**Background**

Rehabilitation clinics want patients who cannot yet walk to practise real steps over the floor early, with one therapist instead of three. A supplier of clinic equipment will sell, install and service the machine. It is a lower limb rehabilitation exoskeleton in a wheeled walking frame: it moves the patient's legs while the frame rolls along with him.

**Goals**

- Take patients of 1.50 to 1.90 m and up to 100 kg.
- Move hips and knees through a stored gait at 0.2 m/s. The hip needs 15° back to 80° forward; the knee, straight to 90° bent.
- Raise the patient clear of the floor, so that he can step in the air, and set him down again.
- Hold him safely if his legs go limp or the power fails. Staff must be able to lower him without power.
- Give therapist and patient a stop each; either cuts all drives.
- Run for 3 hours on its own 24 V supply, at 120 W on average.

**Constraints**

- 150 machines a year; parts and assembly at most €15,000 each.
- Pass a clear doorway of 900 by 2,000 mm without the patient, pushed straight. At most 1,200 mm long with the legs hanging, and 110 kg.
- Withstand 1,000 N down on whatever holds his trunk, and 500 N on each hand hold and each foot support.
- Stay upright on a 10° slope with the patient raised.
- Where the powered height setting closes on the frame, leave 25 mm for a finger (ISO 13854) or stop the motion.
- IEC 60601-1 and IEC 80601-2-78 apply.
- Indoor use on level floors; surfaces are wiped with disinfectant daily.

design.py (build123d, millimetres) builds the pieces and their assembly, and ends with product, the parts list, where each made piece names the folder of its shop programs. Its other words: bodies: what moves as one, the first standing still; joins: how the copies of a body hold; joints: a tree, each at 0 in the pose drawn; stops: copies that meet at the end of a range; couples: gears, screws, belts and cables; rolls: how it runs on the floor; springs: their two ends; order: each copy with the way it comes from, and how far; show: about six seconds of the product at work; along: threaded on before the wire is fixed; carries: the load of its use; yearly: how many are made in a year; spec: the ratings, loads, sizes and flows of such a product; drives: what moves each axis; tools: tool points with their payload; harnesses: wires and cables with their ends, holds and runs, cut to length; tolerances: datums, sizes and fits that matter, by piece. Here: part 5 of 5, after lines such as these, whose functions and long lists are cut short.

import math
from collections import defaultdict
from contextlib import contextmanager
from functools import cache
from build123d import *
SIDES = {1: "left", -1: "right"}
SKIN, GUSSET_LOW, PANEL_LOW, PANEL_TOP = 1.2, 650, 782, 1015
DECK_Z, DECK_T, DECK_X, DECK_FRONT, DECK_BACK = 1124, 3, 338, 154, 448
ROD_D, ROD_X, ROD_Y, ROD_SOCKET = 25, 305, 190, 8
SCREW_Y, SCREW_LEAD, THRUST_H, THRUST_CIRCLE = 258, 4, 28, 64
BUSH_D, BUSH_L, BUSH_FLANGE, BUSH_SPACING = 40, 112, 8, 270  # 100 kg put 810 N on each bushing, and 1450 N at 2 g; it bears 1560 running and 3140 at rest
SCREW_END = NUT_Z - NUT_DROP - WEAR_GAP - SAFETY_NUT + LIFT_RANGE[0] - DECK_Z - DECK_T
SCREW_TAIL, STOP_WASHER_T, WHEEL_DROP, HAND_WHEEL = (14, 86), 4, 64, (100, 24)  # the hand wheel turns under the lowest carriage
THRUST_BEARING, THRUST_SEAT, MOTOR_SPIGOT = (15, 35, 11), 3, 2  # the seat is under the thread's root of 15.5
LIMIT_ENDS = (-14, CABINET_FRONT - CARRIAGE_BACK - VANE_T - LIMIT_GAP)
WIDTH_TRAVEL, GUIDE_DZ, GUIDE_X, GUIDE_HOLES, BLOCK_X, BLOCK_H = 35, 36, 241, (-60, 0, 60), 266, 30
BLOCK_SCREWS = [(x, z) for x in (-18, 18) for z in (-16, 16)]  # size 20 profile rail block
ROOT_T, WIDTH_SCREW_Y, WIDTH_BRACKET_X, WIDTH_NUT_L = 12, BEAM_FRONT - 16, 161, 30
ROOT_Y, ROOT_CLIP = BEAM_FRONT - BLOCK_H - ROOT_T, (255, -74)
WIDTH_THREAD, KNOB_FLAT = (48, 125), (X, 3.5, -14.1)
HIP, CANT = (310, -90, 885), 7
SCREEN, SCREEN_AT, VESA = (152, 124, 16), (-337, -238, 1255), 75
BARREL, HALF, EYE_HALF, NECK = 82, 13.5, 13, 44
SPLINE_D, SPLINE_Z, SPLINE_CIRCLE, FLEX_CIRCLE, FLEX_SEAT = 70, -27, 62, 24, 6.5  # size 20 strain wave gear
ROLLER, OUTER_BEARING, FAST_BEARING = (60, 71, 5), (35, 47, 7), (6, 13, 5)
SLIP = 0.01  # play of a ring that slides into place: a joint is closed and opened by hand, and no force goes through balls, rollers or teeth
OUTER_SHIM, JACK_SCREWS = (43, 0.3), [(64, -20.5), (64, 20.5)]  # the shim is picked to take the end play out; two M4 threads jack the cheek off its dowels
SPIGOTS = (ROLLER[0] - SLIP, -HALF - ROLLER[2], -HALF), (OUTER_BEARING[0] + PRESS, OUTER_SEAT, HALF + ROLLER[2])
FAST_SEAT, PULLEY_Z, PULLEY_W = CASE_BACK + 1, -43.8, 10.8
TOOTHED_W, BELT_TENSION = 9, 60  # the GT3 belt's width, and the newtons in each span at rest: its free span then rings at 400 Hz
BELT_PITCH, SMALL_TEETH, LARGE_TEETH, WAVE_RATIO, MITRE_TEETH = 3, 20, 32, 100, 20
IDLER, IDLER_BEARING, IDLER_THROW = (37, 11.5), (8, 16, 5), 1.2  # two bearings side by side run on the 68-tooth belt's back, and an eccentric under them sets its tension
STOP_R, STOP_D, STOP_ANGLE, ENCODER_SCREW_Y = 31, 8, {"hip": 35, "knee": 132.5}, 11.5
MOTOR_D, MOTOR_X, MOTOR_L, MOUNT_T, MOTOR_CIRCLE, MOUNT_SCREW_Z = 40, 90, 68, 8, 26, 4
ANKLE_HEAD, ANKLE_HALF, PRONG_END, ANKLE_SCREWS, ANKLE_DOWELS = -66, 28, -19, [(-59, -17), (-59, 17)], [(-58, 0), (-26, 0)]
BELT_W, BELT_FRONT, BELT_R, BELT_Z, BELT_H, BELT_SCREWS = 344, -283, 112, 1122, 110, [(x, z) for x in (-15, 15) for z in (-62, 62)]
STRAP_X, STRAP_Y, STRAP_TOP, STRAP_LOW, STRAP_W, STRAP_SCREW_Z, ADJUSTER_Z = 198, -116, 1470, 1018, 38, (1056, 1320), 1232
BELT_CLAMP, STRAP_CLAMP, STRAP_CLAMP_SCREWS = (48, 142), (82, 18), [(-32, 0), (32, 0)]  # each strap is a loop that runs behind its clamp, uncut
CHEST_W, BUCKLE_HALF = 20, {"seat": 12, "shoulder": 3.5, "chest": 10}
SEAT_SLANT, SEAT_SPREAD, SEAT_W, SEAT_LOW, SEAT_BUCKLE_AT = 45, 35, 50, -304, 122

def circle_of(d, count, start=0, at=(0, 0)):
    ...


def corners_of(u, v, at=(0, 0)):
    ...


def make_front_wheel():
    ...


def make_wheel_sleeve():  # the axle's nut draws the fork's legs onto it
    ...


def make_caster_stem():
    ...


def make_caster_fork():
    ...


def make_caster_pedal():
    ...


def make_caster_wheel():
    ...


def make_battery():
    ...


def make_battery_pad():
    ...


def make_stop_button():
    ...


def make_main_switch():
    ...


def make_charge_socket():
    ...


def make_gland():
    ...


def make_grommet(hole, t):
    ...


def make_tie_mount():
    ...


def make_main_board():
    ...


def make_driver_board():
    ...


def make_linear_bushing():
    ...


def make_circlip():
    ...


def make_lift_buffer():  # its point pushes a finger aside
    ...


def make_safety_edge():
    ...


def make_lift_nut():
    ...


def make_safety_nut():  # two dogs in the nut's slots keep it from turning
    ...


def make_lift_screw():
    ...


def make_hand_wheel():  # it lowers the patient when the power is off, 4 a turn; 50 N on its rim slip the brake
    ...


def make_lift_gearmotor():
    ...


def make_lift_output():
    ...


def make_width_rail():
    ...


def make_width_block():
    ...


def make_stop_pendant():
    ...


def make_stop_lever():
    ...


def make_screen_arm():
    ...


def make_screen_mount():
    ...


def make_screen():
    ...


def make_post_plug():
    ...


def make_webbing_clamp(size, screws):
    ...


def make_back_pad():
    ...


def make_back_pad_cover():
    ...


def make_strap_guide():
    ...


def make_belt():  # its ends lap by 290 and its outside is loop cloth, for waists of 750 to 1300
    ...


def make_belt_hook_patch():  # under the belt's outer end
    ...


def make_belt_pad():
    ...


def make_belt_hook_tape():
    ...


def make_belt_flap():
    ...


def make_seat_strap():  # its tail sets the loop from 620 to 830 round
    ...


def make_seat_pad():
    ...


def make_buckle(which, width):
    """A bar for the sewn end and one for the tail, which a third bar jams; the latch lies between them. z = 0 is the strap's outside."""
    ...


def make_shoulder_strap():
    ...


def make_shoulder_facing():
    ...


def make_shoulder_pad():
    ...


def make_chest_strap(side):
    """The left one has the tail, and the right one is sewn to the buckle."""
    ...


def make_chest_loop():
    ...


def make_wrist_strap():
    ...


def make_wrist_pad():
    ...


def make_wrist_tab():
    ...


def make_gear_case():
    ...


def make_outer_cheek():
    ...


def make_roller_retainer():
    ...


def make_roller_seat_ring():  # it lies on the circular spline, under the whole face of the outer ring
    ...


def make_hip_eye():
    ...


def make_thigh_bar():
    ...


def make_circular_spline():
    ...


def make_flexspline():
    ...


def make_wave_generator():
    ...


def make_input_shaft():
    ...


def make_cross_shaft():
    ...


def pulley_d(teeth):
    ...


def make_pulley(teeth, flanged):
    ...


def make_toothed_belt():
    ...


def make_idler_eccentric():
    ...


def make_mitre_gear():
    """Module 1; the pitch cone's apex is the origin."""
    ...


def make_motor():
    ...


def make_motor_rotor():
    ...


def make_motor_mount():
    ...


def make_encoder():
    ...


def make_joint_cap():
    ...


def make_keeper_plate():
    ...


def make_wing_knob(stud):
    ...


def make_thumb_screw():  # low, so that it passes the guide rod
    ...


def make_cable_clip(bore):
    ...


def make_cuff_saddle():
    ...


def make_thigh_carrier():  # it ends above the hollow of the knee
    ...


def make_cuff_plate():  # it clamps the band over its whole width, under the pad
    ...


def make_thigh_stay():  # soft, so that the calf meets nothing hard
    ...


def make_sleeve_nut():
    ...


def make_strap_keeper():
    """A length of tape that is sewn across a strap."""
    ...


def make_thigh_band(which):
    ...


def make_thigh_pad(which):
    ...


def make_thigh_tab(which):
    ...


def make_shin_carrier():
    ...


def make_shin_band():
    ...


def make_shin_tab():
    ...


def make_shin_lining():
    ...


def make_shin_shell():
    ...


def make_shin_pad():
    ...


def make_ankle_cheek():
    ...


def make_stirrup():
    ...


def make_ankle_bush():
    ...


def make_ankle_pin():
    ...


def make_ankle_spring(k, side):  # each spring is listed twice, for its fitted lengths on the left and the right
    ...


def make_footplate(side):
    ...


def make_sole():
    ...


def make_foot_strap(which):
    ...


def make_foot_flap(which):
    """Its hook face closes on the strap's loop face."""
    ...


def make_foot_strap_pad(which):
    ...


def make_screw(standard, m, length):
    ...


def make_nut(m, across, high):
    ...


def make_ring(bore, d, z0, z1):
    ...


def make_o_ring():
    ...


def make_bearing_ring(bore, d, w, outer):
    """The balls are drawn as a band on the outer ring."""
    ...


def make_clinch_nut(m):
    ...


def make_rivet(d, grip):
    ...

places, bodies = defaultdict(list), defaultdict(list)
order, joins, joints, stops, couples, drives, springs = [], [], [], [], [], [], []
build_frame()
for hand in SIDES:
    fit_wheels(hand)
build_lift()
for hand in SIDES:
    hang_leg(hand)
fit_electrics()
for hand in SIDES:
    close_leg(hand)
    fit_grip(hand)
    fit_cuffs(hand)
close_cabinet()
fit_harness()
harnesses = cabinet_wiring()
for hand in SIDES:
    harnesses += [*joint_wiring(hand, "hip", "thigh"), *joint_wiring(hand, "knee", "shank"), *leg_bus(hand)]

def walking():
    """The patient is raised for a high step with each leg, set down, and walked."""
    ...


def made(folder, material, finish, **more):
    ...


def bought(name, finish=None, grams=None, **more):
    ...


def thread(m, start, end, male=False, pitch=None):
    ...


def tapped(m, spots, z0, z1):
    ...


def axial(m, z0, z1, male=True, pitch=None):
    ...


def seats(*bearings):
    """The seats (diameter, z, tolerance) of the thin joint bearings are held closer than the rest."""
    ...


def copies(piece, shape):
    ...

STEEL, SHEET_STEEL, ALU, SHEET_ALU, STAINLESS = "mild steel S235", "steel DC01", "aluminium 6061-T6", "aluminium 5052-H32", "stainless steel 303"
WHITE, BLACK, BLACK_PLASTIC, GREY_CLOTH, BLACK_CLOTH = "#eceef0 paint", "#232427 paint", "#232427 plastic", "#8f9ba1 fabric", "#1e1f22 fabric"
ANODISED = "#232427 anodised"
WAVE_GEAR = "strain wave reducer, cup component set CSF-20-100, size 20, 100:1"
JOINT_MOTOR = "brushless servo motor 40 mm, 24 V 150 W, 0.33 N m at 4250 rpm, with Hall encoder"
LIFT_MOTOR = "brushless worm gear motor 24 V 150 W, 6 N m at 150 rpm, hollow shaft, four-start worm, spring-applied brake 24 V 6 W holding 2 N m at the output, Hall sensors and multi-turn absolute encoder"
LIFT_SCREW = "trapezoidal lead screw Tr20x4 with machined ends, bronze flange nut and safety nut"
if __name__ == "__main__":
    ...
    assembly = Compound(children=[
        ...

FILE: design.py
        *copies("Belt clamp", make_webbing_clamp(BELT_CLAMP, BELT_SCREWS)),  # Belt clamp
        *copies("Strap clamp", make_webbing_clamp(STRAP_CLAMP, STRAP_CLAMP_SCREWS)),  # Strap clamp
        *copies("Gear case", make_gear_case()),  # Gear case
        *copies("Outer cheek", make_outer_cheek()),  # Outer cheek
        *copies("Roller retainer", make_roller_retainer()),  # Roller retainer
        *copies("Roller seat ring", make_roller_seat_ring()),  # Roller seat ring
        *copies("Hip eye", make_hip_eye()),  # Hip eye
        *copies("Thigh bar", make_thigh_bar()),  # Thigh bar
        *copies("Motor mount", make_motor_mount()),  # Motor mount
        *copies("Ankle cheek", make_ankle_cheek()),  # Ankle cheek
        *copies("Stirrup", make_stirrup()),  # Stirrup
        *copies("Input shaft", make_input_shaft()),  # Input shaft
        *copies("Cross shaft", make_cross_shaft()),  # Cross shaft
        *copies("Idler eccentric", make_idler_eccentric()),  # Idler eccentric
        *copies("Ankle pin", make_ankle_pin()),  # Ankle pin
        *copies("Joint cap", make_joint_cap()),  # Joint cap
        *copies("Keeper plate", make_keeper_plate()),  # Keeper plate
        *copies("Thigh cuff carrier", make_thigh_carrier()),  # Thigh cuff carrier
        *copies("Shin cuff carrier", make_shin_carrier()),  # Shin cuff carrier
        *copies("Cuff saddle", make_cuff_saddle()),  # Cuff saddle
        *copies("Shin shell", make_shin_shell()),  # Shin shell
        *copies("Cuff plate", make_cuff_plate()),  # Cuff plate
        *copies("Footplate left", make_footplate(1)),  # Footplate left
        *copies("Footplate right", make_footplate(-1)),  # Footplate right
        *copies("Sole", make_sole()),  # Sole
        *copies("Ankle spring", make_ankle_spring(-1, -1)),  # Ankle spring
        *copies("Ankle spring pressed", make_ankle_spring(-1, 1)),  # Ankle spring pressed
        *copies("Toe lift spring", make_ankle_spring(1, 1)),  # Toe lift spring
        *copies("Toe lift spring pressed", make_ankle_spring(1, -1)),  # Toe lift spring pressed
        *copies("Waist belt", make_belt()),  # Waist belt
        *copies("Waist flap", make_belt_flap()),  # Waist flap
        *copies("Seat strap", make_seat_strap()),  # Seat strap
        *copies("Shoulder strap", make_shoulder_strap()),  # Shoulder strap
        *copies("Shoulder facing", make_shoulder_facing()),  # Shoulder facing
        *copies("Chest strap left", make_chest_strap(1)),  # Chest strap left
        *copies("Chest strap right", make_chest_strap(-1)),  # Chest strap right
        *copies("Wrist strap", make_wrist_strap()),  # Wrist strap
        *copies("Back pad cover", make_back_pad_cover()),  # Back pad cover
        *copies("Upper thigh band", make_thigh_band("Upper")),  # Upper thigh band
        *copies("Lower thigh band", make_thigh_band("Lower")),  # Lower thigh band
        *copies("Strap keeper", make_strap_keeper()),  # Strap keeper
        *copies("Thigh stay", make_thigh_stay()),  # Thigh stay
        *copies("Shin band", make_shin_band()),  # Shin band
        *copies("Upper thigh hook tab", make_thigh_tab("Upper")),  # Upper thigh hook tab
        *copies("Lower thigh hook tab", make_thigh_tab("Lower")),  # Lower thigh hook tab
        *copies("Shin hook tab", make_shin_tab()),  # Shin hook tab
        *copies("Wrist hook tab", make_wrist_tab()),  # Wrist hook tab
        *copies("Instep hook flap", make_foot_flap("Instep")),  # Instep hook flap
        *copies("Toe hook flap", make_foot_flap("Toe")),  # Toe hook flap
        *copies("Instep strap", make_foot_strap("Instep")),  # Instep strap
        *copies("Toe strap", make_foot_strap("Toe")),  # Toe strap
        *copies("Waist hook tape", make_belt_hook_tape()),  # Waist hook tape
        *copies("Waist hook patch", make_belt_hook_patch()),  # Waist hook patch
        *copies("Shin lining", make_shin_lining()),  # Shin lining
        *copies("Waist pad", make_belt_pad()),  # Waist pad
        *copies("Seat pad", make_seat_pad()),  # Seat pad
        *copies("Shoulder pad", make_shoulder_pad()),  # Shoulder pad
        *copies("Wrist pad", make_wrist_pad()),  # Wrist pad
        *copies("Back pad", make_back_pad()),  # Back pad
        *copies("Upper thigh pad", make_thigh_pad("Upper")),  # Upper thigh pad
        *copies("Lower thigh pad", make_thigh_pad("Lower")),  # Lower thigh pad
        *copies("Instep pad", make_foot_strap_pad("Instep")),  # Instep pad
        *copies("Toe pad", make_foot_strap_pad("Toe")),  # Toe pad
        *copies("Battery pad", make_battery_pad()),  # Battery pad
        *copies("Shin pad", make_shin_pad()),  # Shin pad
        *copies("Main board", make_main_board()),  # Main board
        *copies("Driver board", make_driver_board()),  # Driver board
        *copies("Front wheel", make_front_wheel()),  # Front wheel
        *copies("Wheel sleeve", make_wheel_sleeve()),  # Wheel sleeve
        *copies("Caster stem", make_caster_stem()),  # Caster stem
        *copies("Caster fork", make_caster_fork()),  # Caster fork
        *copies("Caster brake pedal", make_caster_pedal()),  # Caster brake pedal
        *copies("Caster wheel", make_caster_wheel()),  # Caster wheel
        *copies("Battery 24 V 20 Ah", make_battery()),  # Battery 24 V 20 Ah
        *copies("Emergency stop button", make_stop_button()),  # Emergency stop button
        *copies("Main switch", make_main_switch()),  # Main switch
        *copies("Charge socket", make_charge_socket()),  # Charge socket
        *copies("Panel nut M22", make_nut(22, 27, 4)),  # Panel nut M22
        *copies("Limit switch", make_ring(0, 12, *LIMIT_ENDS)),  # Limit switch
        *copies("Thin nut M12x1", make_nut(12, 18, 6)),  # Thin nut M12x1
        *copies("Gland nut", make_nut(16, 24, 8)),  # Gland nut
        *copies("Cable gland", make_gland()),  # Cable gland
        *copies("Tie mount", make_tie_mount()),  # Tie mount
        *copies("Grommet", make_grommet(18, DECK_T)),  # Grommet
        *copies("Small grommet", make_grommet(10, SKIN)),  # Small grommet
        *copies("Cable clip 4 mm", make_cable_clip(4)),  # Cable clip 4 mm
        *copies("Cable clip 6 mm", make_cable_clip(6)),  # Cable clip 6 mm
        *copies("Cable clip 7 mm", make_cable_clip(7)),  # Cable clip 7 mm
        *copies("Cable clip 9 mm", make_cable_clip(9)),  # Cable clip 9 mm
        *copies("Lift stop washer", make_ring(14.3, 28, -STOP_WASHER_T, 0)),  # Lift stop washer
        *copies("Hand wheel spacer", make_ring(14.2, 18, 0, WHEEL_DROP - STOP_WASHER_T)),  # Hand wheel spacer
        *copies("Hand wheel", make_hand_wheel()),  # Hand wheel
        *copies("Lift buffer", make_lift_buffer()),  # Lift buffer
        *copies("Safety edge", make_safety_edge()),  # Safety edge
        *copies("Linear bushing", make_linear_bushing()),  # Linear bushing
        *copies("Lower linear bushing", make_ring(ROD_D + 0.06, BUSH_D - SLIP, 0, BUSH_L)),  # Lower linear bushing
        *copies("Circlip", make_circlip()),  # Circlip
        *copies("Lift screw", make_lift_screw()),  # Lift screw
        *copies("Lift nut", make_lift_nut()),  # Lift nut
        *copies("Safety nut", make_safety_nut()),  # Safety nut
        *copies("Lift screw lock nut", make_ring(15, 24, 0, 8.3)),  # Lift screw lock nut
        *copies("Lift gearmotor", make_lift_gearmotor()),  # Lift gearmotor
        *copies("Lift gearmotor output", make_lift_output()),  # Lift gearmotor output
        *copies("Width rail", make_width_rail()),  # Width rail
        *copies("Width rail block", make_width_block()),  # Width rail block
        *copies("Patient stop switch", make_stop_pendant()),  # Patient stop switch
        *copies("Patient stop lever", make_stop_lever()),  # Patient stop lever
        *copies("Screen arm", make_screen_arm()),  # Screen arm
        *copies("Screen mount", make_screen_mount()),  # Screen mount

        *copies("Touch screen", make_screen()),  # Touch screen
        *copies("Post plug", make_post_plug()),  # Post plug
        *copies("Strap adjuster", make_buckle("shoulder", STRAP_W)),  # Strap adjuster
        *copies("Chest buckle", make_buckle("chest", CHEST_W)),  # Chest buckle
        *copies("Chest strap loop", make_chest_loop()),  # Chest strap loop
        *copies("Seat buckle", make_buckle("seat", SEAT_W)),  # Seat buckle
        *copies("Strap guide", make_strap_guide()),  # Strap guide
        *copies("Circular spline", make_circular_spline()),  # Circular spline
        *copies("Flexspline", make_flexspline()),  # Flexspline
        *copies("Wave generator", make_wave_generator()),  # Wave generator
        *copies("Joint motor", make_motor()),  # Joint motor
        *copies("Joint motor rotor", make_motor_rotor()),  # Joint motor rotor
        *copies("Mitre gear", make_mitre_gear()),  # Mitre gear
        *copies("Large pulley", make_pulley(LARGE_TEETH, False)),  # Large pulley
        *copies("Small pulley", make_pulley(SMALL_TEETH, True)),  # Small pulley
        *copies("Toothed belt 3M", make_toothed_belt()),  # Toothed belt 3M
        *copies("Joint encoder", make_encoder()),  # Joint encoder
        *copies("Encoder magnet", make_ring(0, 6, 0, 3)),  # Encoder magnet
        *copies("Shaft bearing outer ring", make_bearing_ring(*FAST_BEARING, True)),  # Shaft bearing outer ring
        *copies("Shaft bearing inner ring", make_bearing_ring(*FAST_BEARING, False)),  # Shaft bearing inner ring
        *copies("Idler bearing outer ring", make_bearing_ring(*IDLER_BEARING, True)),  # Idler bearing outer ring
        *copies("Idler bearing inner ring", make_bearing_ring(*IDLER_BEARING, False)),  # Idler bearing inner ring
        *copies("Outer bearing outer ring", make_bearing_ring(*OUTER_BEARING, True)),  # Outer bearing outer ring
        *copies("Outer bearing inner ring", make_bearing_ring(*OUTER_BEARING, False)),  # Outer bearing inner ring
        *copies("Bearing shim", make_ring(OUTER_SHIM[0], OUTER_BEARING[1] - 0.2, 0, OUTER_SHIM[1])),  # Bearing shim
        *copies("Crossed roller bearing outer ring", make_bearing_ring(*ROLLER, True)),  # Crossed roller bearing outer ring
        *copies("Crossed roller bearing inner ring", make_bearing_ring(*ROLLER, False)),  # Crossed roller bearing inner ring
        *copies("Thrust bearing outer ring", make_bearing_ring(*THRUST_BEARING, True)),  # Thrust bearing outer ring
        *copies("Thrust bearing inner ring", make_bearing_ring(*THRUST_BEARING, False)),  # Thrust bearing inner ring
        *copies("Wing knob", make_wing_knob(20)),  # Wing knob
        *copies("Length knob", make_wing_knob(25)),  # Length knob
        *copies("Thumb screw", make_thumb_screw()),  # Thumb screw
        *copies("Ankle bush", make_ankle_bush()),  # Ankle bush
        *copies("Dowel 6x35", make_ring(0, 6, 0, 35)),  # Dowel 6x35
        *copies("Dowel 6x40", make_ring(0, 6, 0, 40)),  # Dowel 6x40
        *copies("Stop pin", make_ring(0, STOP_D, 0, 12)),  # Stop pin
        *copies("Ankle stop pin", make_ring(0, STOP_D, 0, 36)),  # Ankle stop pin
        *copies("O-ring", make_o_ring()),  # O-ring
        *copies("Washer M3", make_ring(3.2, 7, 0, 0.5)),  # Washer M3
        *copies("Washer M6", make_ring(6.4, 12, 0, 1.6)),  # Washer M6
        *copies("Large washer M4", make_ring(4.3, 12, 0, 1)),  # Large washer M4
        *copies("Large washer M6", make_ring(6.4, 18, 0, 1.6)),  # Large washer M6
        *copies("Large washer M8", make_ring(8.4, 21, 0, 4)),  # Large washer M8
        *copies("Lock nut M6", make_nut(6, 10, 7)),  # Lock nut M6
        *copies("Lock nut M8", make_nut(8, 13, 9.2)),  # Lock nut M8
        *copies("Sleeve nut M6", make_sleeve_nut()),  # Sleeve nut M6
        *copies("Insert M4", make_ring(4, 5, -6, 0)),  # Insert M4
        *copies("Standoff M3x8", make_ring(3, 4.2, 0, 8)),  # Standoff M3x8
        *copies("Clinch nut M4", make_clinch_nut(4)),  # Clinch nut M4
        *copies("Clinch nut M5", make_clinch_nut(5)),  # Clinch nut M5
        *copies("Clinch stud M6x12", make_ring(0, 6, 0, 12)),  # Clinch stud M6x12
        *copies("Rivet 6x9.6", make_rivet(6, 9.6)),  # Rivet 6x9.6
        *copies("Button screw M3x5", make_screw("ISO7380", 3, 5)),  # Button screw M3x5
        *copies("Button screw M3x6", make_screw("ISO7380", 3, 6)),  # Button screw M3x6
        *copies("Button screw M3x8", make_screw("ISO7380", 3, 8)),  # Button screw M3x8
        *copies("Button screw M3x16", make_screw("ISO7380", 3, 16)),  # Button screw M3x16
        *copies("Button screw M4x6", make_screw("ISO7380", 4, 6)),  # Button screw M4x6
        *copies("Button screw M4x8", make_screw("ISO7380", 4, 8)),  # Button screw M4x8
        *copies("Button screw M4x10", make_screw("ISO7380", 4, 10)),  # Button screw M4x10
        *copies("Button screw M4x12", make_screw("ISO7380", 4, 12)),  # Button screw M4x12
        *copies("Button screw M5x6", make_screw("ISO7380", 5, 6)),  # Button screw M5x6
        *copies("Button screw M6x12", make_screw("ISO7380", 6, 12)),  # Button screw M6x12
        *copies("Button screw M6x25", make_screw("ISO7380", 6, 25)),  # Button screw M6x25
        *copies("Button screw M6x40", make_screw("ISO7380", 6, 40)),  # Button screw M6x40
        *copies("Button screw M8x20", make_screw("ISO7380", 8, 20)),  # Button screw M8x20
        *copies("Button screw M8x65", make_screw("ISO7380", 8, 65)),  # Button screw M8x65
        *copies("Cap screw M3x12", make_screw("ISO4762", 3, 12)),  # Cap screw M3x12
        *copies("Cap screw M4x6", make_screw("ISO4762", 4, 6)),  # Cap screw M4x6
        *copies("Cap screw M4x20", make_screw("ISO4762", 4, 20)),  # Cap screw M4x20
        *copies("Cap screw M4x35", make_screw("ISO4762", 4, 35)),  # Cap screw M4x35
        *copies("Cap screw M5x8", make_screw("ISO4762", 5, 8)),  # Cap screw M5x8
        *copies("Cap screw M5x10", make_screw("ISO4762", 5, 10)),  # Cap screw M5x10
        *copies("Cap screw M5x14", make_screw("ISO4762", 5, 14)),  # Cap screw M5x14
        *copies("Cap screw M5x16", make_screw("ISO4762", 5, 16)),  # Cap screw M5x16
        *copies("Cap screw M5x20", make_screw("ISO4762", 5, 20)),  # Cap screw M5x20
        *copies("Cap screw M5x30", make_screw("ISO4762", 5, 30)),  # Cap screw M5x30
        *copies("Cap screw M6x16", make_screw("ISO4762", 6, 16)),  # Cap screw M6x16
        *copies("Cap screw M6x40", make_screw("ISO4762", 6, 40)),  # Cap screw M6x40
        *copies("Cap screw M6x65", make_screw("ISO4762", 6, 65)),  # Cap screw M6x65
        *copies("Cap screw M6x70", make_screw("ISO4762", 6, 70)),  # Cap screw M6x70
        *copies("Cap screw M8x35", make_screw("ISO4762", 8, 35)),  # Cap screw M8x35
        *copies("Cap screw M8x50", make_screw("ISO4762", 8, 50)),  # Cap screw M8x50
        *copies("Cap screw M10x25", make_screw("ISO4762", 10, 25)),  # Cap screw M10x25
        *copies("Countersunk screw M2x6", make_screw("ISO10642", 2, 6)),  # Countersunk screw M2x6
        *copies("Countersunk screw M3x12", make_screw("ISO10642", 3, 12)),  # Countersunk screw M3x12
        *copies("Countersunk screw M3x25", make_screw("ISO10642", 3, 25)),  # Countersunk screw M3x25
        *copies("Countersunk screw M5x16", make_screw("ISO10642", 5, 16)),  # Countersunk screw M5x16
        *copies("Countersunk screw M5x45", make_screw("ISO10642", 5, 45)),  # Countersunk screw M5x45
        *copies("Countersunk screw M8x30", make_screw("ISO10642", 8, 30)),  # Countersunk screw M8x30
        *copies("Set screw M3x4", make_screw("ISO4026", 3, 4)),  # Set screw M3x4
        *copies("Set screw M4x6", make_screw("ISO4026", 4, 6)),  # Set screw M4x6
        *copies("Set screw M5x8", make_screw("ISO4026", 5, 8)),  # Set screw M5x8
    ])

product = {
    "name": "Lower limb rehabilitation exoskeleton in a wheeled walking frame",
    "yearly": 150,
    "pieces": {
        "Rail top left": made("rail_top_left", STEEL, WHITE),
        "Rail top right": made("rail_top_right", STEEL, WHITE),
        "Rail inner cheek left": made("rail_inner_cheek_left", STEEL, WHITE),
        "Rail inner cheek right": made("rail_inner_cheek_right", STEEL, WHITE),
        "Rail outer cheek": made("rail_outer_cheek", STEEL, WHITE),
        "Rail floor": made("rail_floor", STEEL, WHITE),
        "Rail bevel": made("rail_bevel", STEEL, WHITE),
        "Bevel end": made("bevel_end", STEEL, WHITE),
        "Handle end": made("handle_end", STEEL, WHITE),
        "Outer panel": made("outer_panel", SHEET_STEEL, WHITE),
        "Inner panel": made("inner_panel", SHEET_STEEL, WHITE),
        "Lower rim": made("lower_rim", SHEET_STEEL, WHITE),
        "Upper rim": made("upper_rim", SHEET_STEEL, WHITE),
        "Front rim": made("front_rim", SHEET_STEEL, WHITE),
        "Cabinet tray": made("cabinet_tray", SHEET_STEEL, WHITE),
        "Cabinet ledge": made("cabinet_ledge", SHEET_STEEL, WHITE),
        "Foot pad": made("foot_pad", STEEL, WHITE),
        "Caster pad": made("caster_pad", STEEL, WHITE),
        "Deck": made("deck", STEEL, WHITE),
        "Deck rib": made("deck_rib", STEEL, WHITE),
        "Strut": made("strut", STEEL, WHITE),
        "Handle": made("handle", STEEL, WHITE),
        "Upright": made("upright", STEEL, WHITE),
        "Cross tube": made("cross_tube", STEEL, WHITE),
        "Top beam": made("top_beam", STEEL, WHITE),
        "Push bar": made("push_bar", STEEL, WHITE),
        "Fork cheek": made("fork_cheek", STEEL, BLACK),
        "Fork spacer": made("fork_spacer", STEEL, BLACK),
        "Fork shim": made("fork_shim", "stainless steel 304", "stainless steel"),
        "Fork boss": made("fork_boss", STEEL, WHITE),
        "Carriage cover": made("carriage_cover", SHEET_ALU, WHITE),
        "Limit vane": made("limit_vane", STEEL, "zinc steel"),
        "Cabinet door": made("cabinet_door", SHEET_ALU, WHITE),
        "Hood": made("hood", SHEET_ALU, WHITE),
        "Hood end": made("hood_end", SHEET_ALU, WHITE),
        "Battery strap": made("battery_strap", SHEET_ALU, "aluminium"),
        "Hood boss": made("hood_boss", "PA12", WHITE),
        "Carriage end left": made("carriage_end_left", "PA12", WHITE),
        "Carriage end right": made("carriage_end_right", "PA12", WHITE),
        "Arm cover left": made("arm_cover_left", "PA12", WHITE),
        "Arm cover right": made("arm_cover_right", "PA12", WHITE),
        "Arm nose left": made("arm_nose_left", "PA12", WHITE),
        "Arm nose right": made("arm_nose_right", "PA12", WHITE),
        "Handgrip": made("handgrip", "PA12", BLACK),
        "Belt cover": made("belt_cover", "PA12", BLACK),
        "Thigh outer cover left": made("thigh_outer_cover_left", "PA12", BLACK),
        "Thigh outer cover right": made("thigh_outer_cover_right", "PA12", BLACK),
        "Thigh inner cover left": made("thigh_inner_cover_left", "PA12", BLACK),
        "Thigh inner cover right": made("thigh_inner_cover_right", "PA12", BLACK),
        "Thigh frame left": made("thigh_frame_left", ALU, ANODISED),
        "Thigh frame right": made("thigh_frame_right", ALU, ANODISED),
        "Shank outer cover left": made("shank_outer_cover_left", "PA12", BLACK),
        "Shank outer cover right": made("shank_outer_cover_right", "PA12", BLACK),
        "Shank inner cover left": made("shank_inner_cover_left", "PA12", BLACK),
        "Shank inner cover right": made("shank_inner_cover_right", "PA12", BLACK),
        "Shank frame left": made("shank_frame_left", ALU, ANODISED),
        "Shank frame right": made("shank_frame_right", ALU, ANODISED),
        "Guide rod": made("guide_rod", "hardened shaft steel", "chrome"),
        "Rod foot left": made("rod_foot_left", ALU, ANODISED),
        "Rod foot right": made("rod_foot_right", ALU, ANODISED),
        "Root plate left": made("root_plate_left", ALU, ANODISED),
        "Root plate right": made("root_plate_right", ALU, ANODISED),
        "Arm beam": made("arm_beam", ALU, ANODISED),
        "Shank bar": made("shank_bar", ALU, ANODISED),
        "Carriage beam": made("carriage_beam", ALU, ANODISED),
        "Guide tube": made("guide_tube", ALU, ANODISED),
        "Nut bracket": made("nut_bracket", ALU, ANODISED),
        "Post spacer": made("post_spacer", ALU, ANODISED),
        "Back post": made("back_post", ALU, WHITE),
        "Thrust housing": made("thrust_housing", ALU, "aluminium"),
        "Thrust spacer": made("thrust_spacer", ALU, "aluminium"),
        "Width nut": made("width_nut", "phosphor bronze", "bronze", threads=[thread(10, (-WIDTH_NUT_L / 2, 0, WIDTH_SCREW_Y - ROOT_Y - ROOT_T), (WIDTH_NUT_L / 2, 0, WIDTH_SCREW_Y - ROOT_Y - ROOT_T))]),
        "Width bracket": made("width_bracket", ALU, ANODISED),
        "Width screw": made("width_screw", STAINLESS, "stainless steel", threads=axial(10, *WIDTH_THREAD)),
        "Width knob": made("width_knob", ALU, ANODISED),
        "Back plate": made("back_plate", ALU, BLACK),
        "Pelvis bracket": made("pelvis_bracket", SHEET_ALU, BLACK),
        "Pelvis plate": made("pelvis_plate", SHEET_ALU, BLACK),
        "Seat hanger": made("seat_hanger", ALU, ANODISED),
        "Belt clamp": made("belt_clamp", ALU, ANODISED),
        "Strap clamp": made("strap_clamp", ALU, ANODISED),
        "Gear case": made("gear_case", ALU, ANODISED),
        "Outer cheek": made("outer_cheek", ALU, ANODISED),
        "Roller retainer": made("roller_retainer", "stainless steel 304", "stainless steel"),
        "Roller seat ring": made("roller_seat_ring", "stainless steel 304", "stainless steel"),
        "Hip eye": made("hip_eye", "aluminium 7075-T6", ANODISED),
        "Thigh bar": made("thigh_bar", "aluminium 7075-T6", ANODISED),
        "Motor mount": made("motor_mount", ALU, "aluminium"),
        "Ankle cheek": made("ankle_cheek", ALU, ANODISED),
        "Stirrup": made("stirrup", "aluminium 7075-T6", ANODISED),
        "Input shaft": made("input_shaft", STAINLESS, "stainless steel"),
        "Cross shaft": made("cross_shaft", STAINLESS, "stainless steel"),
        "Idler eccentric": made("idler_eccentric", STAINLESS, "stainless steel"),
        "Ankle pin": made("ankle_pin", STAINLESS, "stainless steel"),
        "Joint cap": made("joint_cap", ALU, "aluminium"),
        "Keeper plate": made("keeper_plate", STEEL, "blackened steel"),
        "Thigh cuff carrier": made("thigh_cuff_carrier", "aluminium 7075-T6", ANODISED),
        "Shin cuff carrier": made("shin_cuff_carrier", "aluminium 7075-T6", ANODISED),
        "Cuff saddle": made("cuff_saddle", "aluminium 7075-T6", ANODISED),
        "Shin shell": made("shin_shell", SHEET_ALU, "aluminium"),
        "Cuff plate": made("cuff_plate", SHEET_ALU, "aluminium"),
        "Footplate left": made("footplate_left", SHEET_ALU, ANODISED),
        "Footplate right": made("footplate_right", SHEET_ALU, ANODISED),
        "Sole": made("sole", "rubber", "black rubber"),
        "Ankle spring": made("ankle_spring", "stainless steel 304", "stainless steel"),
        "Ankle spring pressed": made("ankle_spring_pressed", "stainless steel 304", "stainless steel"),
        "Toe lift spring": made("toe_lift_spring", "spring steel", "zinc steel"),
        "Toe lift spring pressed": made("toe_lift_spring_pressed", "spring steel", "zinc steel"),
        "Waist belt": made("waist_belt", "fabric", GREY_CLOTH),
        "Waist flap": made("waist_flap", "fabric", GREY_CLOTH),
        "Seat strap": made("seat_strap", "fabric", BLACK_CLOTH),
        "Shoulder strap": made("shoulder_strap", "fabric", GREY_CLOTH),
        "Shoulder facing": made("shoulder_facing", "fabric", GREY_CLOTH),
        "Chest strap left": made("chest_strap_left", "fabric", GREY_CLOTH),
        "Chest strap right": made("chest_strap_right", "fabric", GREY_CLOTH),
        "Wrist strap": made("wrist_strap", "fabric", GREY_CLOTH),
        "Back pad cover": made("back_pad_cover", "fabric", GREY_CLOTH),
        "Upper thigh band": made("upper_thigh_band", "fabric", GREY_CLOTH),
        "Lower thigh band": made("lower_thigh_band", "fabric", GREY_CLOTH),
        "Strap keeper": made("strap_keeper", "fabric", GREY_CLOTH),
        "Thigh stay": made("thigh_stay", "fabric", GREY_CLOTH),
        "Shin band": made("shin_band", "fabric", GREY_CLOTH),
        "Upper thigh hook tab": made("upper_thigh_hook_tab", "fabric", GREY_CLOTH),
        "Lower thigh hook tab": made("lower_thigh_hook_tab", "fabric", GREY_CLOTH),
        "Shin hook tab": made("shin_hook_tab", "fabric", GREY_CLOTH),
        "Wrist hook tab": made("wrist_hook_tab", "fabric", GREY_CLOTH),
        "Instep hook flap": made("instep_hook_flap", "fabric", GREY_CLOTH),
        "Toe hook flap": made("toe_hook_flap", "fabric", GREY_CLOTH),
        "Instep strap": made("instep_strap", "fabric", GREY_CLOTH),
        "Toe strap": made("toe_strap", "fabric", GREY_CLOTH),
        "Waist hook tape": made("waist_hook_tape", "fabric", BLACK_CLOTH),
        "Waist hook patch": made("waist_hook_patch", "fabric", BLACK_CLOTH),
        "Shin lining": made("shin_lining", "fabric", BLACK_CLOTH),
        "Waist pad": made("waist_pad", "foam", BLACK_CLOTH),
        "Seat pad": made("seat_pad", "foam", BLACK_CLOTH),
        "Shoulder pad": made("shoulder_pad", "foam", BLACK_CLOTH),
        "Wrist pad": made("wrist_pad", "foam", BLACK_CLOTH),
        "Back pad": made("back_pad", "foam", BLACK_CLOTH),
        "Upper thigh pad": made("upper_thigh_pad", "foam", BLACK_CLOTH),
        "Lower thigh pad": made("lower_thigh_pad", "foam", BLACK_CLOTH),
        "Instep pad": made("instep_pad", "foam", BLACK_CLOTH),
        "Toe pad": made("toe_pad", "foam", BLACK_CLOTH),
        "Battery pad": made("battery_pad", "foam", "black rubber"),
        "Shin pad": made("shin_pad", "foam", GREY_CLOTH),
        "Main board": made("main_board", "FR4", "green plastic"),
        "Driver board": made("driver_board", "FR4", "green plastic"),
        "Front wheel": bought("wheel 200 x 32, polyurethane tyre, ball bearings and axle sleeve", "black rubber", 540),
        "Wheel sleeve": bought("wheel 200 x 32, polyurethane tyre, ball bearings and axle sleeve", "zinc steel", 42),
        "Caster stem": bought("swivel caster 125, grey rubber tyre, M12 stem, with pedal brake", "zinc steel", 130, threads=axial(12, 0, 22)),
        "Caster fork": bought("swivel caster 125, grey rubber tyre, M12 stem, with pedal brake", "chrome", 340),
        "Caster brake pedal": bought("swivel caster 125, grey rubber tyre, M12 stem, with pedal brake", "zinc steel", 60),
        "Caster wheel": bought("swivel caster 125, grey rubber tyre, M12 stem, with pedal brake", "#45474b plastic", 300),
        "Battery 24 V 20 Ah": bought("LiFePO4 battery pack 24 V 20 Ah with protection board, thermistor and 40 A fuse", "#27476e plastic", 4600),
        "Emergency stop button": bought("emergency stop button 22 mm, latching, two NC contacts", "#c0281e plastic", 60, threads=axial(22, -14, 0, pitch=1)),
        "Main switch": bought("latching push switch 22 mm, 24 V 5 A", "stainless steel", 40, threads=axial(22, -14, 0, pitch=1)),
        "Charge socket": bought("XLR charging socket 22 mm, 3 pins, 10 A", BLACK_PLASTIC, 25, threads=axial(22, -14, 0, pitch=1)),
        "Panel nut M22": bought("panel nut M22x1", "zinc steel", 7, threads=axial(22, 0, 4, False, 1)),
        "Limit switch": bought("inductive proximity limit switch M12, 24 V PNP, range 4 mm", "chrome", 30, threads=axial(12, *LIMIT_ENDS, pitch=1)),
        "Thin nut M12x1": bought("ISO4035 M12x1"),
        "Gland nut": bought("ISO4035 M16x1.5"),
        "Cable gland": bought("GLAND M16"),
        "Tie mount": bought("self-adhesive cable tie mount 19 x 19", "white plastic", 1, material="PA6"),
        "Grommet": bought("rubber grommet for an 18 mm hole", "black rubber", 2, material="rubber"),
        "Small grommet": bought("rubber grommet for a 10 mm hole", "black rubber", 1, material="rubber"),
        "Cable clip 4 mm": bought("stand-off cable clip for 4 mm, nylon, M4 foot", BLACK_PLASTIC, 1, material="PA6"),
        "Cable clip 6 mm": bought("stand-off cable clip for 6 mm, nylon, M4 foot", BLACK_PLASTIC, 1, material="PA6"),
        "Cable clip 7 mm": bought("stand-off cable clip for 7 mm, nylon, M4 foot", BLACK_PLASTIC, 2, material="PA6"),
        "Cable clip 9 mm": bought("stand-off cable clip for 9 mm, nylon, M4 foot", BLACK_PLASTIC, 2, material="PA6"),
        "Lift stop washer": bought("hardened washer 14.3 x 28 x 4", "blackened steel", 14),
        "Hand wheel spacer": bought("steel spacer sleeve 14.2 x 18 x 60", "zinc steel", 45),
        "Hand wheel": bought("smooth disc hand wheel 100, steel hub, bore 14", BLACK_PLASTIC, 130, threads=[thread(5, (14, 0, -6), (6, 0, -6))]),
        "Lift buffer": bought("parabolic rubber buffer 30 x 28 with M8 x 10 steel stud", "black rubber", 24, threads=axial(8, 0, -10)),
        "Safety edge": bought("pressure-sensitive safety edge 16 x 8, self-adhesive, made up as a U with two pads 40 wide, 8.2 k end resistor and lead", "#d9dcde plastic", 110, material="TPU"),
        "Linear bushing": bought("linear ball bushing LMK25LUU, double length, square flange", "#6e4034 paint", 500),
        "Lower linear bushing": bought("linear ball bushing LM25LUU, double length", "steel", 430),
        "Circlip": bought("internal circlip DIN 472, 40 x 1.75", "blackened steel", 5, material="spring steel", flexible=True),
        "Lift screw": bought(LIFT_SCREW, "steel", 1100, threads=axial(15, 14, 25, pitch=1) + axial(8, SCREW_END - SCREW_TAIL[1], SCREW_END - SCREW_TAIL[1] + 19, False)),
        "Lift nut": bought(LIFT_SCREW, "bronze", 290),
        "Safety nut": bought(LIFT_SCREW, "bronze", 100),
        "Lift screw lock nut": bought("self-locking bearing nut GUK M15x1", "zinc steel", 15, threads=axial(15, 0, 8.3, False, 1)),
        "Lift gearmotor": bought(LIFT_MOTOR, "aluminium", 2050, threads=tapped(6, circle_of(THRUST_CIRCLE, 4, 45), 0, 13)),
        "Lift gearmotor output": bought(LIFT_MOTOR, "steel", 100),
        "Width rail": bought("profile rail HGR20, size 20, 140 long", "steel", 310),
        "Width rail block": bought("profile rail block HGH20CA, size 20", "blackened steel", 300, threads=tapped(5, BLOCK_SCREWS, BLOCK_H, BLOCK_H - 6)),
        "Patient stop switch": bought("squeeze lever stop switch, latching, two NC contacts", BLACK_PLASTIC, 110),
        "Patient stop lever": bought("squeeze lever stop switch, latching, two NC contacts", "#b8b8b4 plastic", 15),
        "Screen arm": bought("jointed screen arm with friction hinge, VESA 75", BLACK, 260),
        "Screen mount": bought("jointed screen arm with friction hinge, VESA 75", BLACK, 70),
        "Touch screen": bought("touch screen 7 inch, 24 V 6 W, RS-485", BLACK_PLASTIC, 380, threads=tapped(4, corners_of(VESA / 2, VESA / 2), SCREEN[2] / 2, SCREEN[2] / 2 - 7)),
        "Post plug": bought("ribbed tube plug 80 x 40", BLACK_PLASTIC, 22, material="HDPE"),
        "Strap adjuster": bought("ladder lock for 38 mm webbing", BLACK_PLASTIC, 9),
        "Chest buckle": bought("side release buckle for 20 mm webbing", BLACK_PLASTIC, 9),
        "Chest strap loop": bought("keeper loop for 20 mm webbing", "#8f9ba1 plastic", 1),
        "Seat buckle": bought("adjustable quick-release harness buckle for 50 mm webbing, aluminium, 9 kN", ANODISED, 75),
        "Strap guide": bought("bolt-on steel seat belt guide loop for 50 mm webbing, 15 kN", "blackened steel", 100),
        "Circular spline": bought(WAVE_GEAR, "steel", 100, threads=tapped(3, circle_of(SPLINE_CIRCLE, 12, 15), 0, 7.5)),
        "Flexspline": bought(WAVE_GEAR, "steel", 50),
        "Wave generator": bought(WAVE_GEAR, "steel", 120, threads=[thread(3, (9, 0, 12), (3.5, 0, 12))]),
        "Joint motor": bought(JOINT_MOTOR, "aluminium", 340, threads=tapped(3, circle_of(MOTOR_CIRCLE, 4, 45), 0, -6)),
        "Joint motor rotor": bought(JOINT_MOTOR, "steel", 110),
        "Mitre gear": bought("mitre bevel gear, module 1, 20 teeth, hardened steel", "blackened steel", 17, threads=[thread(3, (8, 0, 16), (3.5, 0, 16))]),
        "Large pulley": bought(f"timing pulley GT3 3MGT, 32 teeth, for a {TOOTHED_W} mm belt, bore 6", "aluminium", 19, threads=[thread(3, (pulley_d(LARGE_TEETH) / 2, 0, PULLEY_W / 2), (2.5, 0, PULLEY_W / 2))]),
        "Small pulley": bought(f"timing pulley GT3 3MGT, 20 teeth, for a {TOOTHED_W} mm belt, bore 6", "aluminium", 7, threads=[thread(3, (pulley_d(SMALL_TEETH) / 2, 0, PULLEY_W / 2), (2.5, 0, PULLEY_W / 2))]),
        "Toothed belt 3M": bought(f"toothed belt GT3 204-3MGT-{TOOTHED_W}, 3 mm pitch, {TOOTHED_W} mm wide, glass cord, set to {BELT_TENSION} N a span", "black rubber", 5, material="rubber"),
        "Joint encoder": bought("absolute magnetic encoder module 30 mm, 12 bit, 3.3 V I2C", "green plastic", 3),
        "Encoder magnet": bought("MAGNET 6x3"),
        "Shaft bearing outer ring": bought("BEARING 686"),
        "Shaft bearing inner ring": bought("BEARING 686"),
        "Idler bearing outer ring": bought("shielded ball bearing 688-2Z, 8 x 16 x 5", "steel", 2.5),
        "Idler bearing inner ring": bought("shielded ball bearing 688-2Z, 8 x 16 x 5", "steel", 1.3),
        "Outer bearing outer ring": bought("sealed thin-section ball bearing 6807-2RS, 35 x 47 x 7", "steel", 18),
        "Outer bearing inner ring": bought("sealed thin-section ball bearing 6807-2RS, 35 x 47 x 7", "steel", 11),
        "Bearing shim": bought("bearing shim ring 43 x 46.8 x 0.3", "steel", 0.6),
        "Crossed roller bearing outer ring": bought("crossed roller bearing RAU6005, 60 x 71 x 5", "steel", 23),
        "Crossed roller bearing inner ring": bought("crossed roller bearing RAU6005, 60 x 71 x 5", "steel", 15),
        "Thrust bearing outer ring": bought("four-point contact ball bearing QJ202, 15 x 35 x 11", "steel", 40),
        "Thrust bearing inner ring": bought("four-point contact ball bearing QJ202, 15 x 35 x 11", "steel", 20),
        "Wing knob": bought("wing knob with steel collar and M6 x 20 stud", BLACK_PLASTIC, 17, threads=axial(6, 0, -20)),
        "Length knob": bought("wing knob with steel collar and M6 x 25 stud", BLACK_PLASTIC, 18, threads=axial(6, 0, -25)),
        "Thumb screw": bought("knurled thumb screw DIN 464, M6 x 25", "blackened steel", 30, threads=axial(6, 0, -25)),
        "Ankle bush": bought("flanged plain bush 10 x 12 x 7, steel with a PTFE lining", "zinc steel", 3),
        "Dowel 6x35": bought("ISO2338 6x35"),
        "Dowel 6x40": bought("ISO2338 6x40"),
        "Stop pin": bought("hardened dowel pin ISO 8734, 8 m6 x 12", "steel", 5),
        "Ankle stop pin": bought("hardened dowel pin ISO 8734, 8 m6 x 36", "steel", 14),
        "O-ring": bought("ORING 66x2"),
        "Washer M3": bought("ISO7089 M3"),
        "Washer M6": bought("ISO7089 M6"),
        "Large washer M4": bought("large washer ISO 7093 M4", "stainless steel", 0.8),
        "Large washer M6": bought("large washer ISO 7093 M6", "stainless steel", 2.8),
        "Large washer M8": bought("heavy washer DIN 7349, 8.4 x 21 x 4", "zinc steel"),
        "Lock nut M6": bought("ISO7040 M6"),
        "Lock nut M8": bought("ISO7040 M8"),
        "Sleeve nut M6": bought("sleeve nut M6 x 8 with flat hexagon socket head", "stainless steel", 5, threads=axial(6, -7.5, 0.5, False)),
        "Insert M4": bought("INSERT M4x6"),
        "Standoff M3x8": bought("STANDOFF M3x8"),
        "Clinch nut M4": bought("CLINCH M4"),
        "Clinch nut M5": bought("CLINCH M5"),
        "Clinch stud M6x12": bought("STUD M6x12"),
        "Rivet 6x9.6": bought("RIVET 6x9.6"),
        "Button screw M3x5": bought("ISO7380 M3x5", "zinc steel"),
        "Button screw M3x6": bought("ISO7380 M3x6", "zinc steel"),
        "Button screw M3x8": bought("ISO7380 M3x8"),
        "Button screw M3x16": bought("ISO7380 M3x16"),
        "Button screw M4x6": bought("ISO7380 M4x6"),
        "Button screw M4x8": bought("ISO7380 M4x8", "zinc steel"),
        "Button screw M4x10": bought("ISO7380 M4x10", "blackened steel"),
        "Button screw M4x12": bought("ISO7380 M4x12"),
        "Button screw M5x6": bought("ISO7380 M5x6"),
        "Button screw M6x12": bought("ISO7380 M6x12"),
        "Button screw M6x25": bought("ISO7380 M6x25", "blackened steel"),
        "Button screw M6x40": bought("ISO7380 M6x40"),
        "Button screw M8x20": bought("ISO7380 M8x20"),
        "Button screw M8x65": bought("ISO7380 M8x65", "zinc steel"),
        "Cap screw M3x12": bought("ISO4762 M3x12"),
        "Cap screw M4x6": bought("ISO4762 M4x6"),
        "Cap screw M4x20": bought("ISO4762 M4x20"),
        "Cap screw M4x35": bought("ISO4762 M4x35"),
        "Cap screw M5x8": bought("ISO4762 M5x8"),
        "Cap screw M5x10": bought("ISO4762 M5x10"),
        "Cap screw M5x14": bought("ISO4762 M5x14"),
        "Cap screw M5x16": bought("ISO4762 M5x16"),
        "Cap screw M5x20": bought("ISO4762 M5x20"),
        "Cap screw M5x30": bought("ISO4762 M5x30"),
        "Cap screw M6x16": bought("ISO4762 M6x16"),
        "Cap screw M6x40": bought("ISO4762 M6x40"),
        "Cap screw M6x65": bought("ISO4762 M6x65"),
        "Cap screw M6x70": bought("ISO4762 M6x70", "blackened steel"),
        "Cap screw M8x35": bought("ISO4762 M8x35"),
        "Cap screw M8x50": bought("ISO4762 M8x50"),
        "Cap screw M10x25": bought("ISO4762 M10x25"),
        "Countersunk screw M2x6": bought("ISO10642 M2x6"),
        "Countersunk screw M3x12": bought("ISO10642 M3x12"),
        "Countersunk screw M3x25": bought("ISO10642 M3x25"),
        "Countersunk screw M5x16": bought("ISO10642 M5x16", "zinc steel"),
        "Countersunk screw M5x45": bought("ISO10642 M5x45"),
        "Countersunk screw M8x30": bought("ISO10642 M8x30"),
        "Set screw M3x4": bought("ISO4026 M3x4"),
        "Set screw M4x6": bought("ISO4026 M4x6"),
        "Set screw M5x8": bought("ISO4026 M5x8"),
    },
    "bodies": dict(bodies),
    "joins": joins,
    "joints": joints,
    "stops": stops,
    "couples": couples,
    "springs": springs,
    "drives": drives,
    "harnesses": harnesses,
    "order": order,
    "rolls": {"along": [0, -1, 0], "wheels": [[f"{side} {end} wheel", *bodies[f"{side} {end} wheel"]] for side in SIDES.values() for end in ("front", "rear")]},
    "tools": [{"on": "Seat strap-1", "at": [0, *HIP[1:]], "payload_kg": 100}],  # the patient's weight acts over the hips
    "carries": [{"on": ["Strap guide-1", "Strap guide-2"], "newtons": 1000}],
    "show": walking(),
    "tolerances": {
        "Gear case": seats((ROLLER[1] + SLIP, -HALF - 3, "H7")),
        "Outer cheek": seats((OUTER_BEARING[1] + SLIP, HALF + 3, "H7")),
        **{tongue: seats((SPIGOTS[0][0], -HALF - 3, "js6"), (SPIGOTS[1][0], HALF + 3, "js7")) for tongue in ("Hip eye", "Thigh bar")},
        **{piece: {"general": "ISO 2768-mK", "features": [{"at": [x, y, 4], "position": 0.02} for x, y in ANKLE_DOWELS]} for piece in ("Shank bar", "Ankle cheek")},
    },
    "spec": {
        "grams": 85000,
        "volts": 24, "watts": 120, "run_hours": 3,
        "loads": [{"on": name, "newtons": n, "way": [0, 0, -1]} for name, n in (("Back plate-1", 1000), ("Handgrip-1", 500), ("Footplate left-1", 500))],  # the heaviest patient, or half of him
    },
}
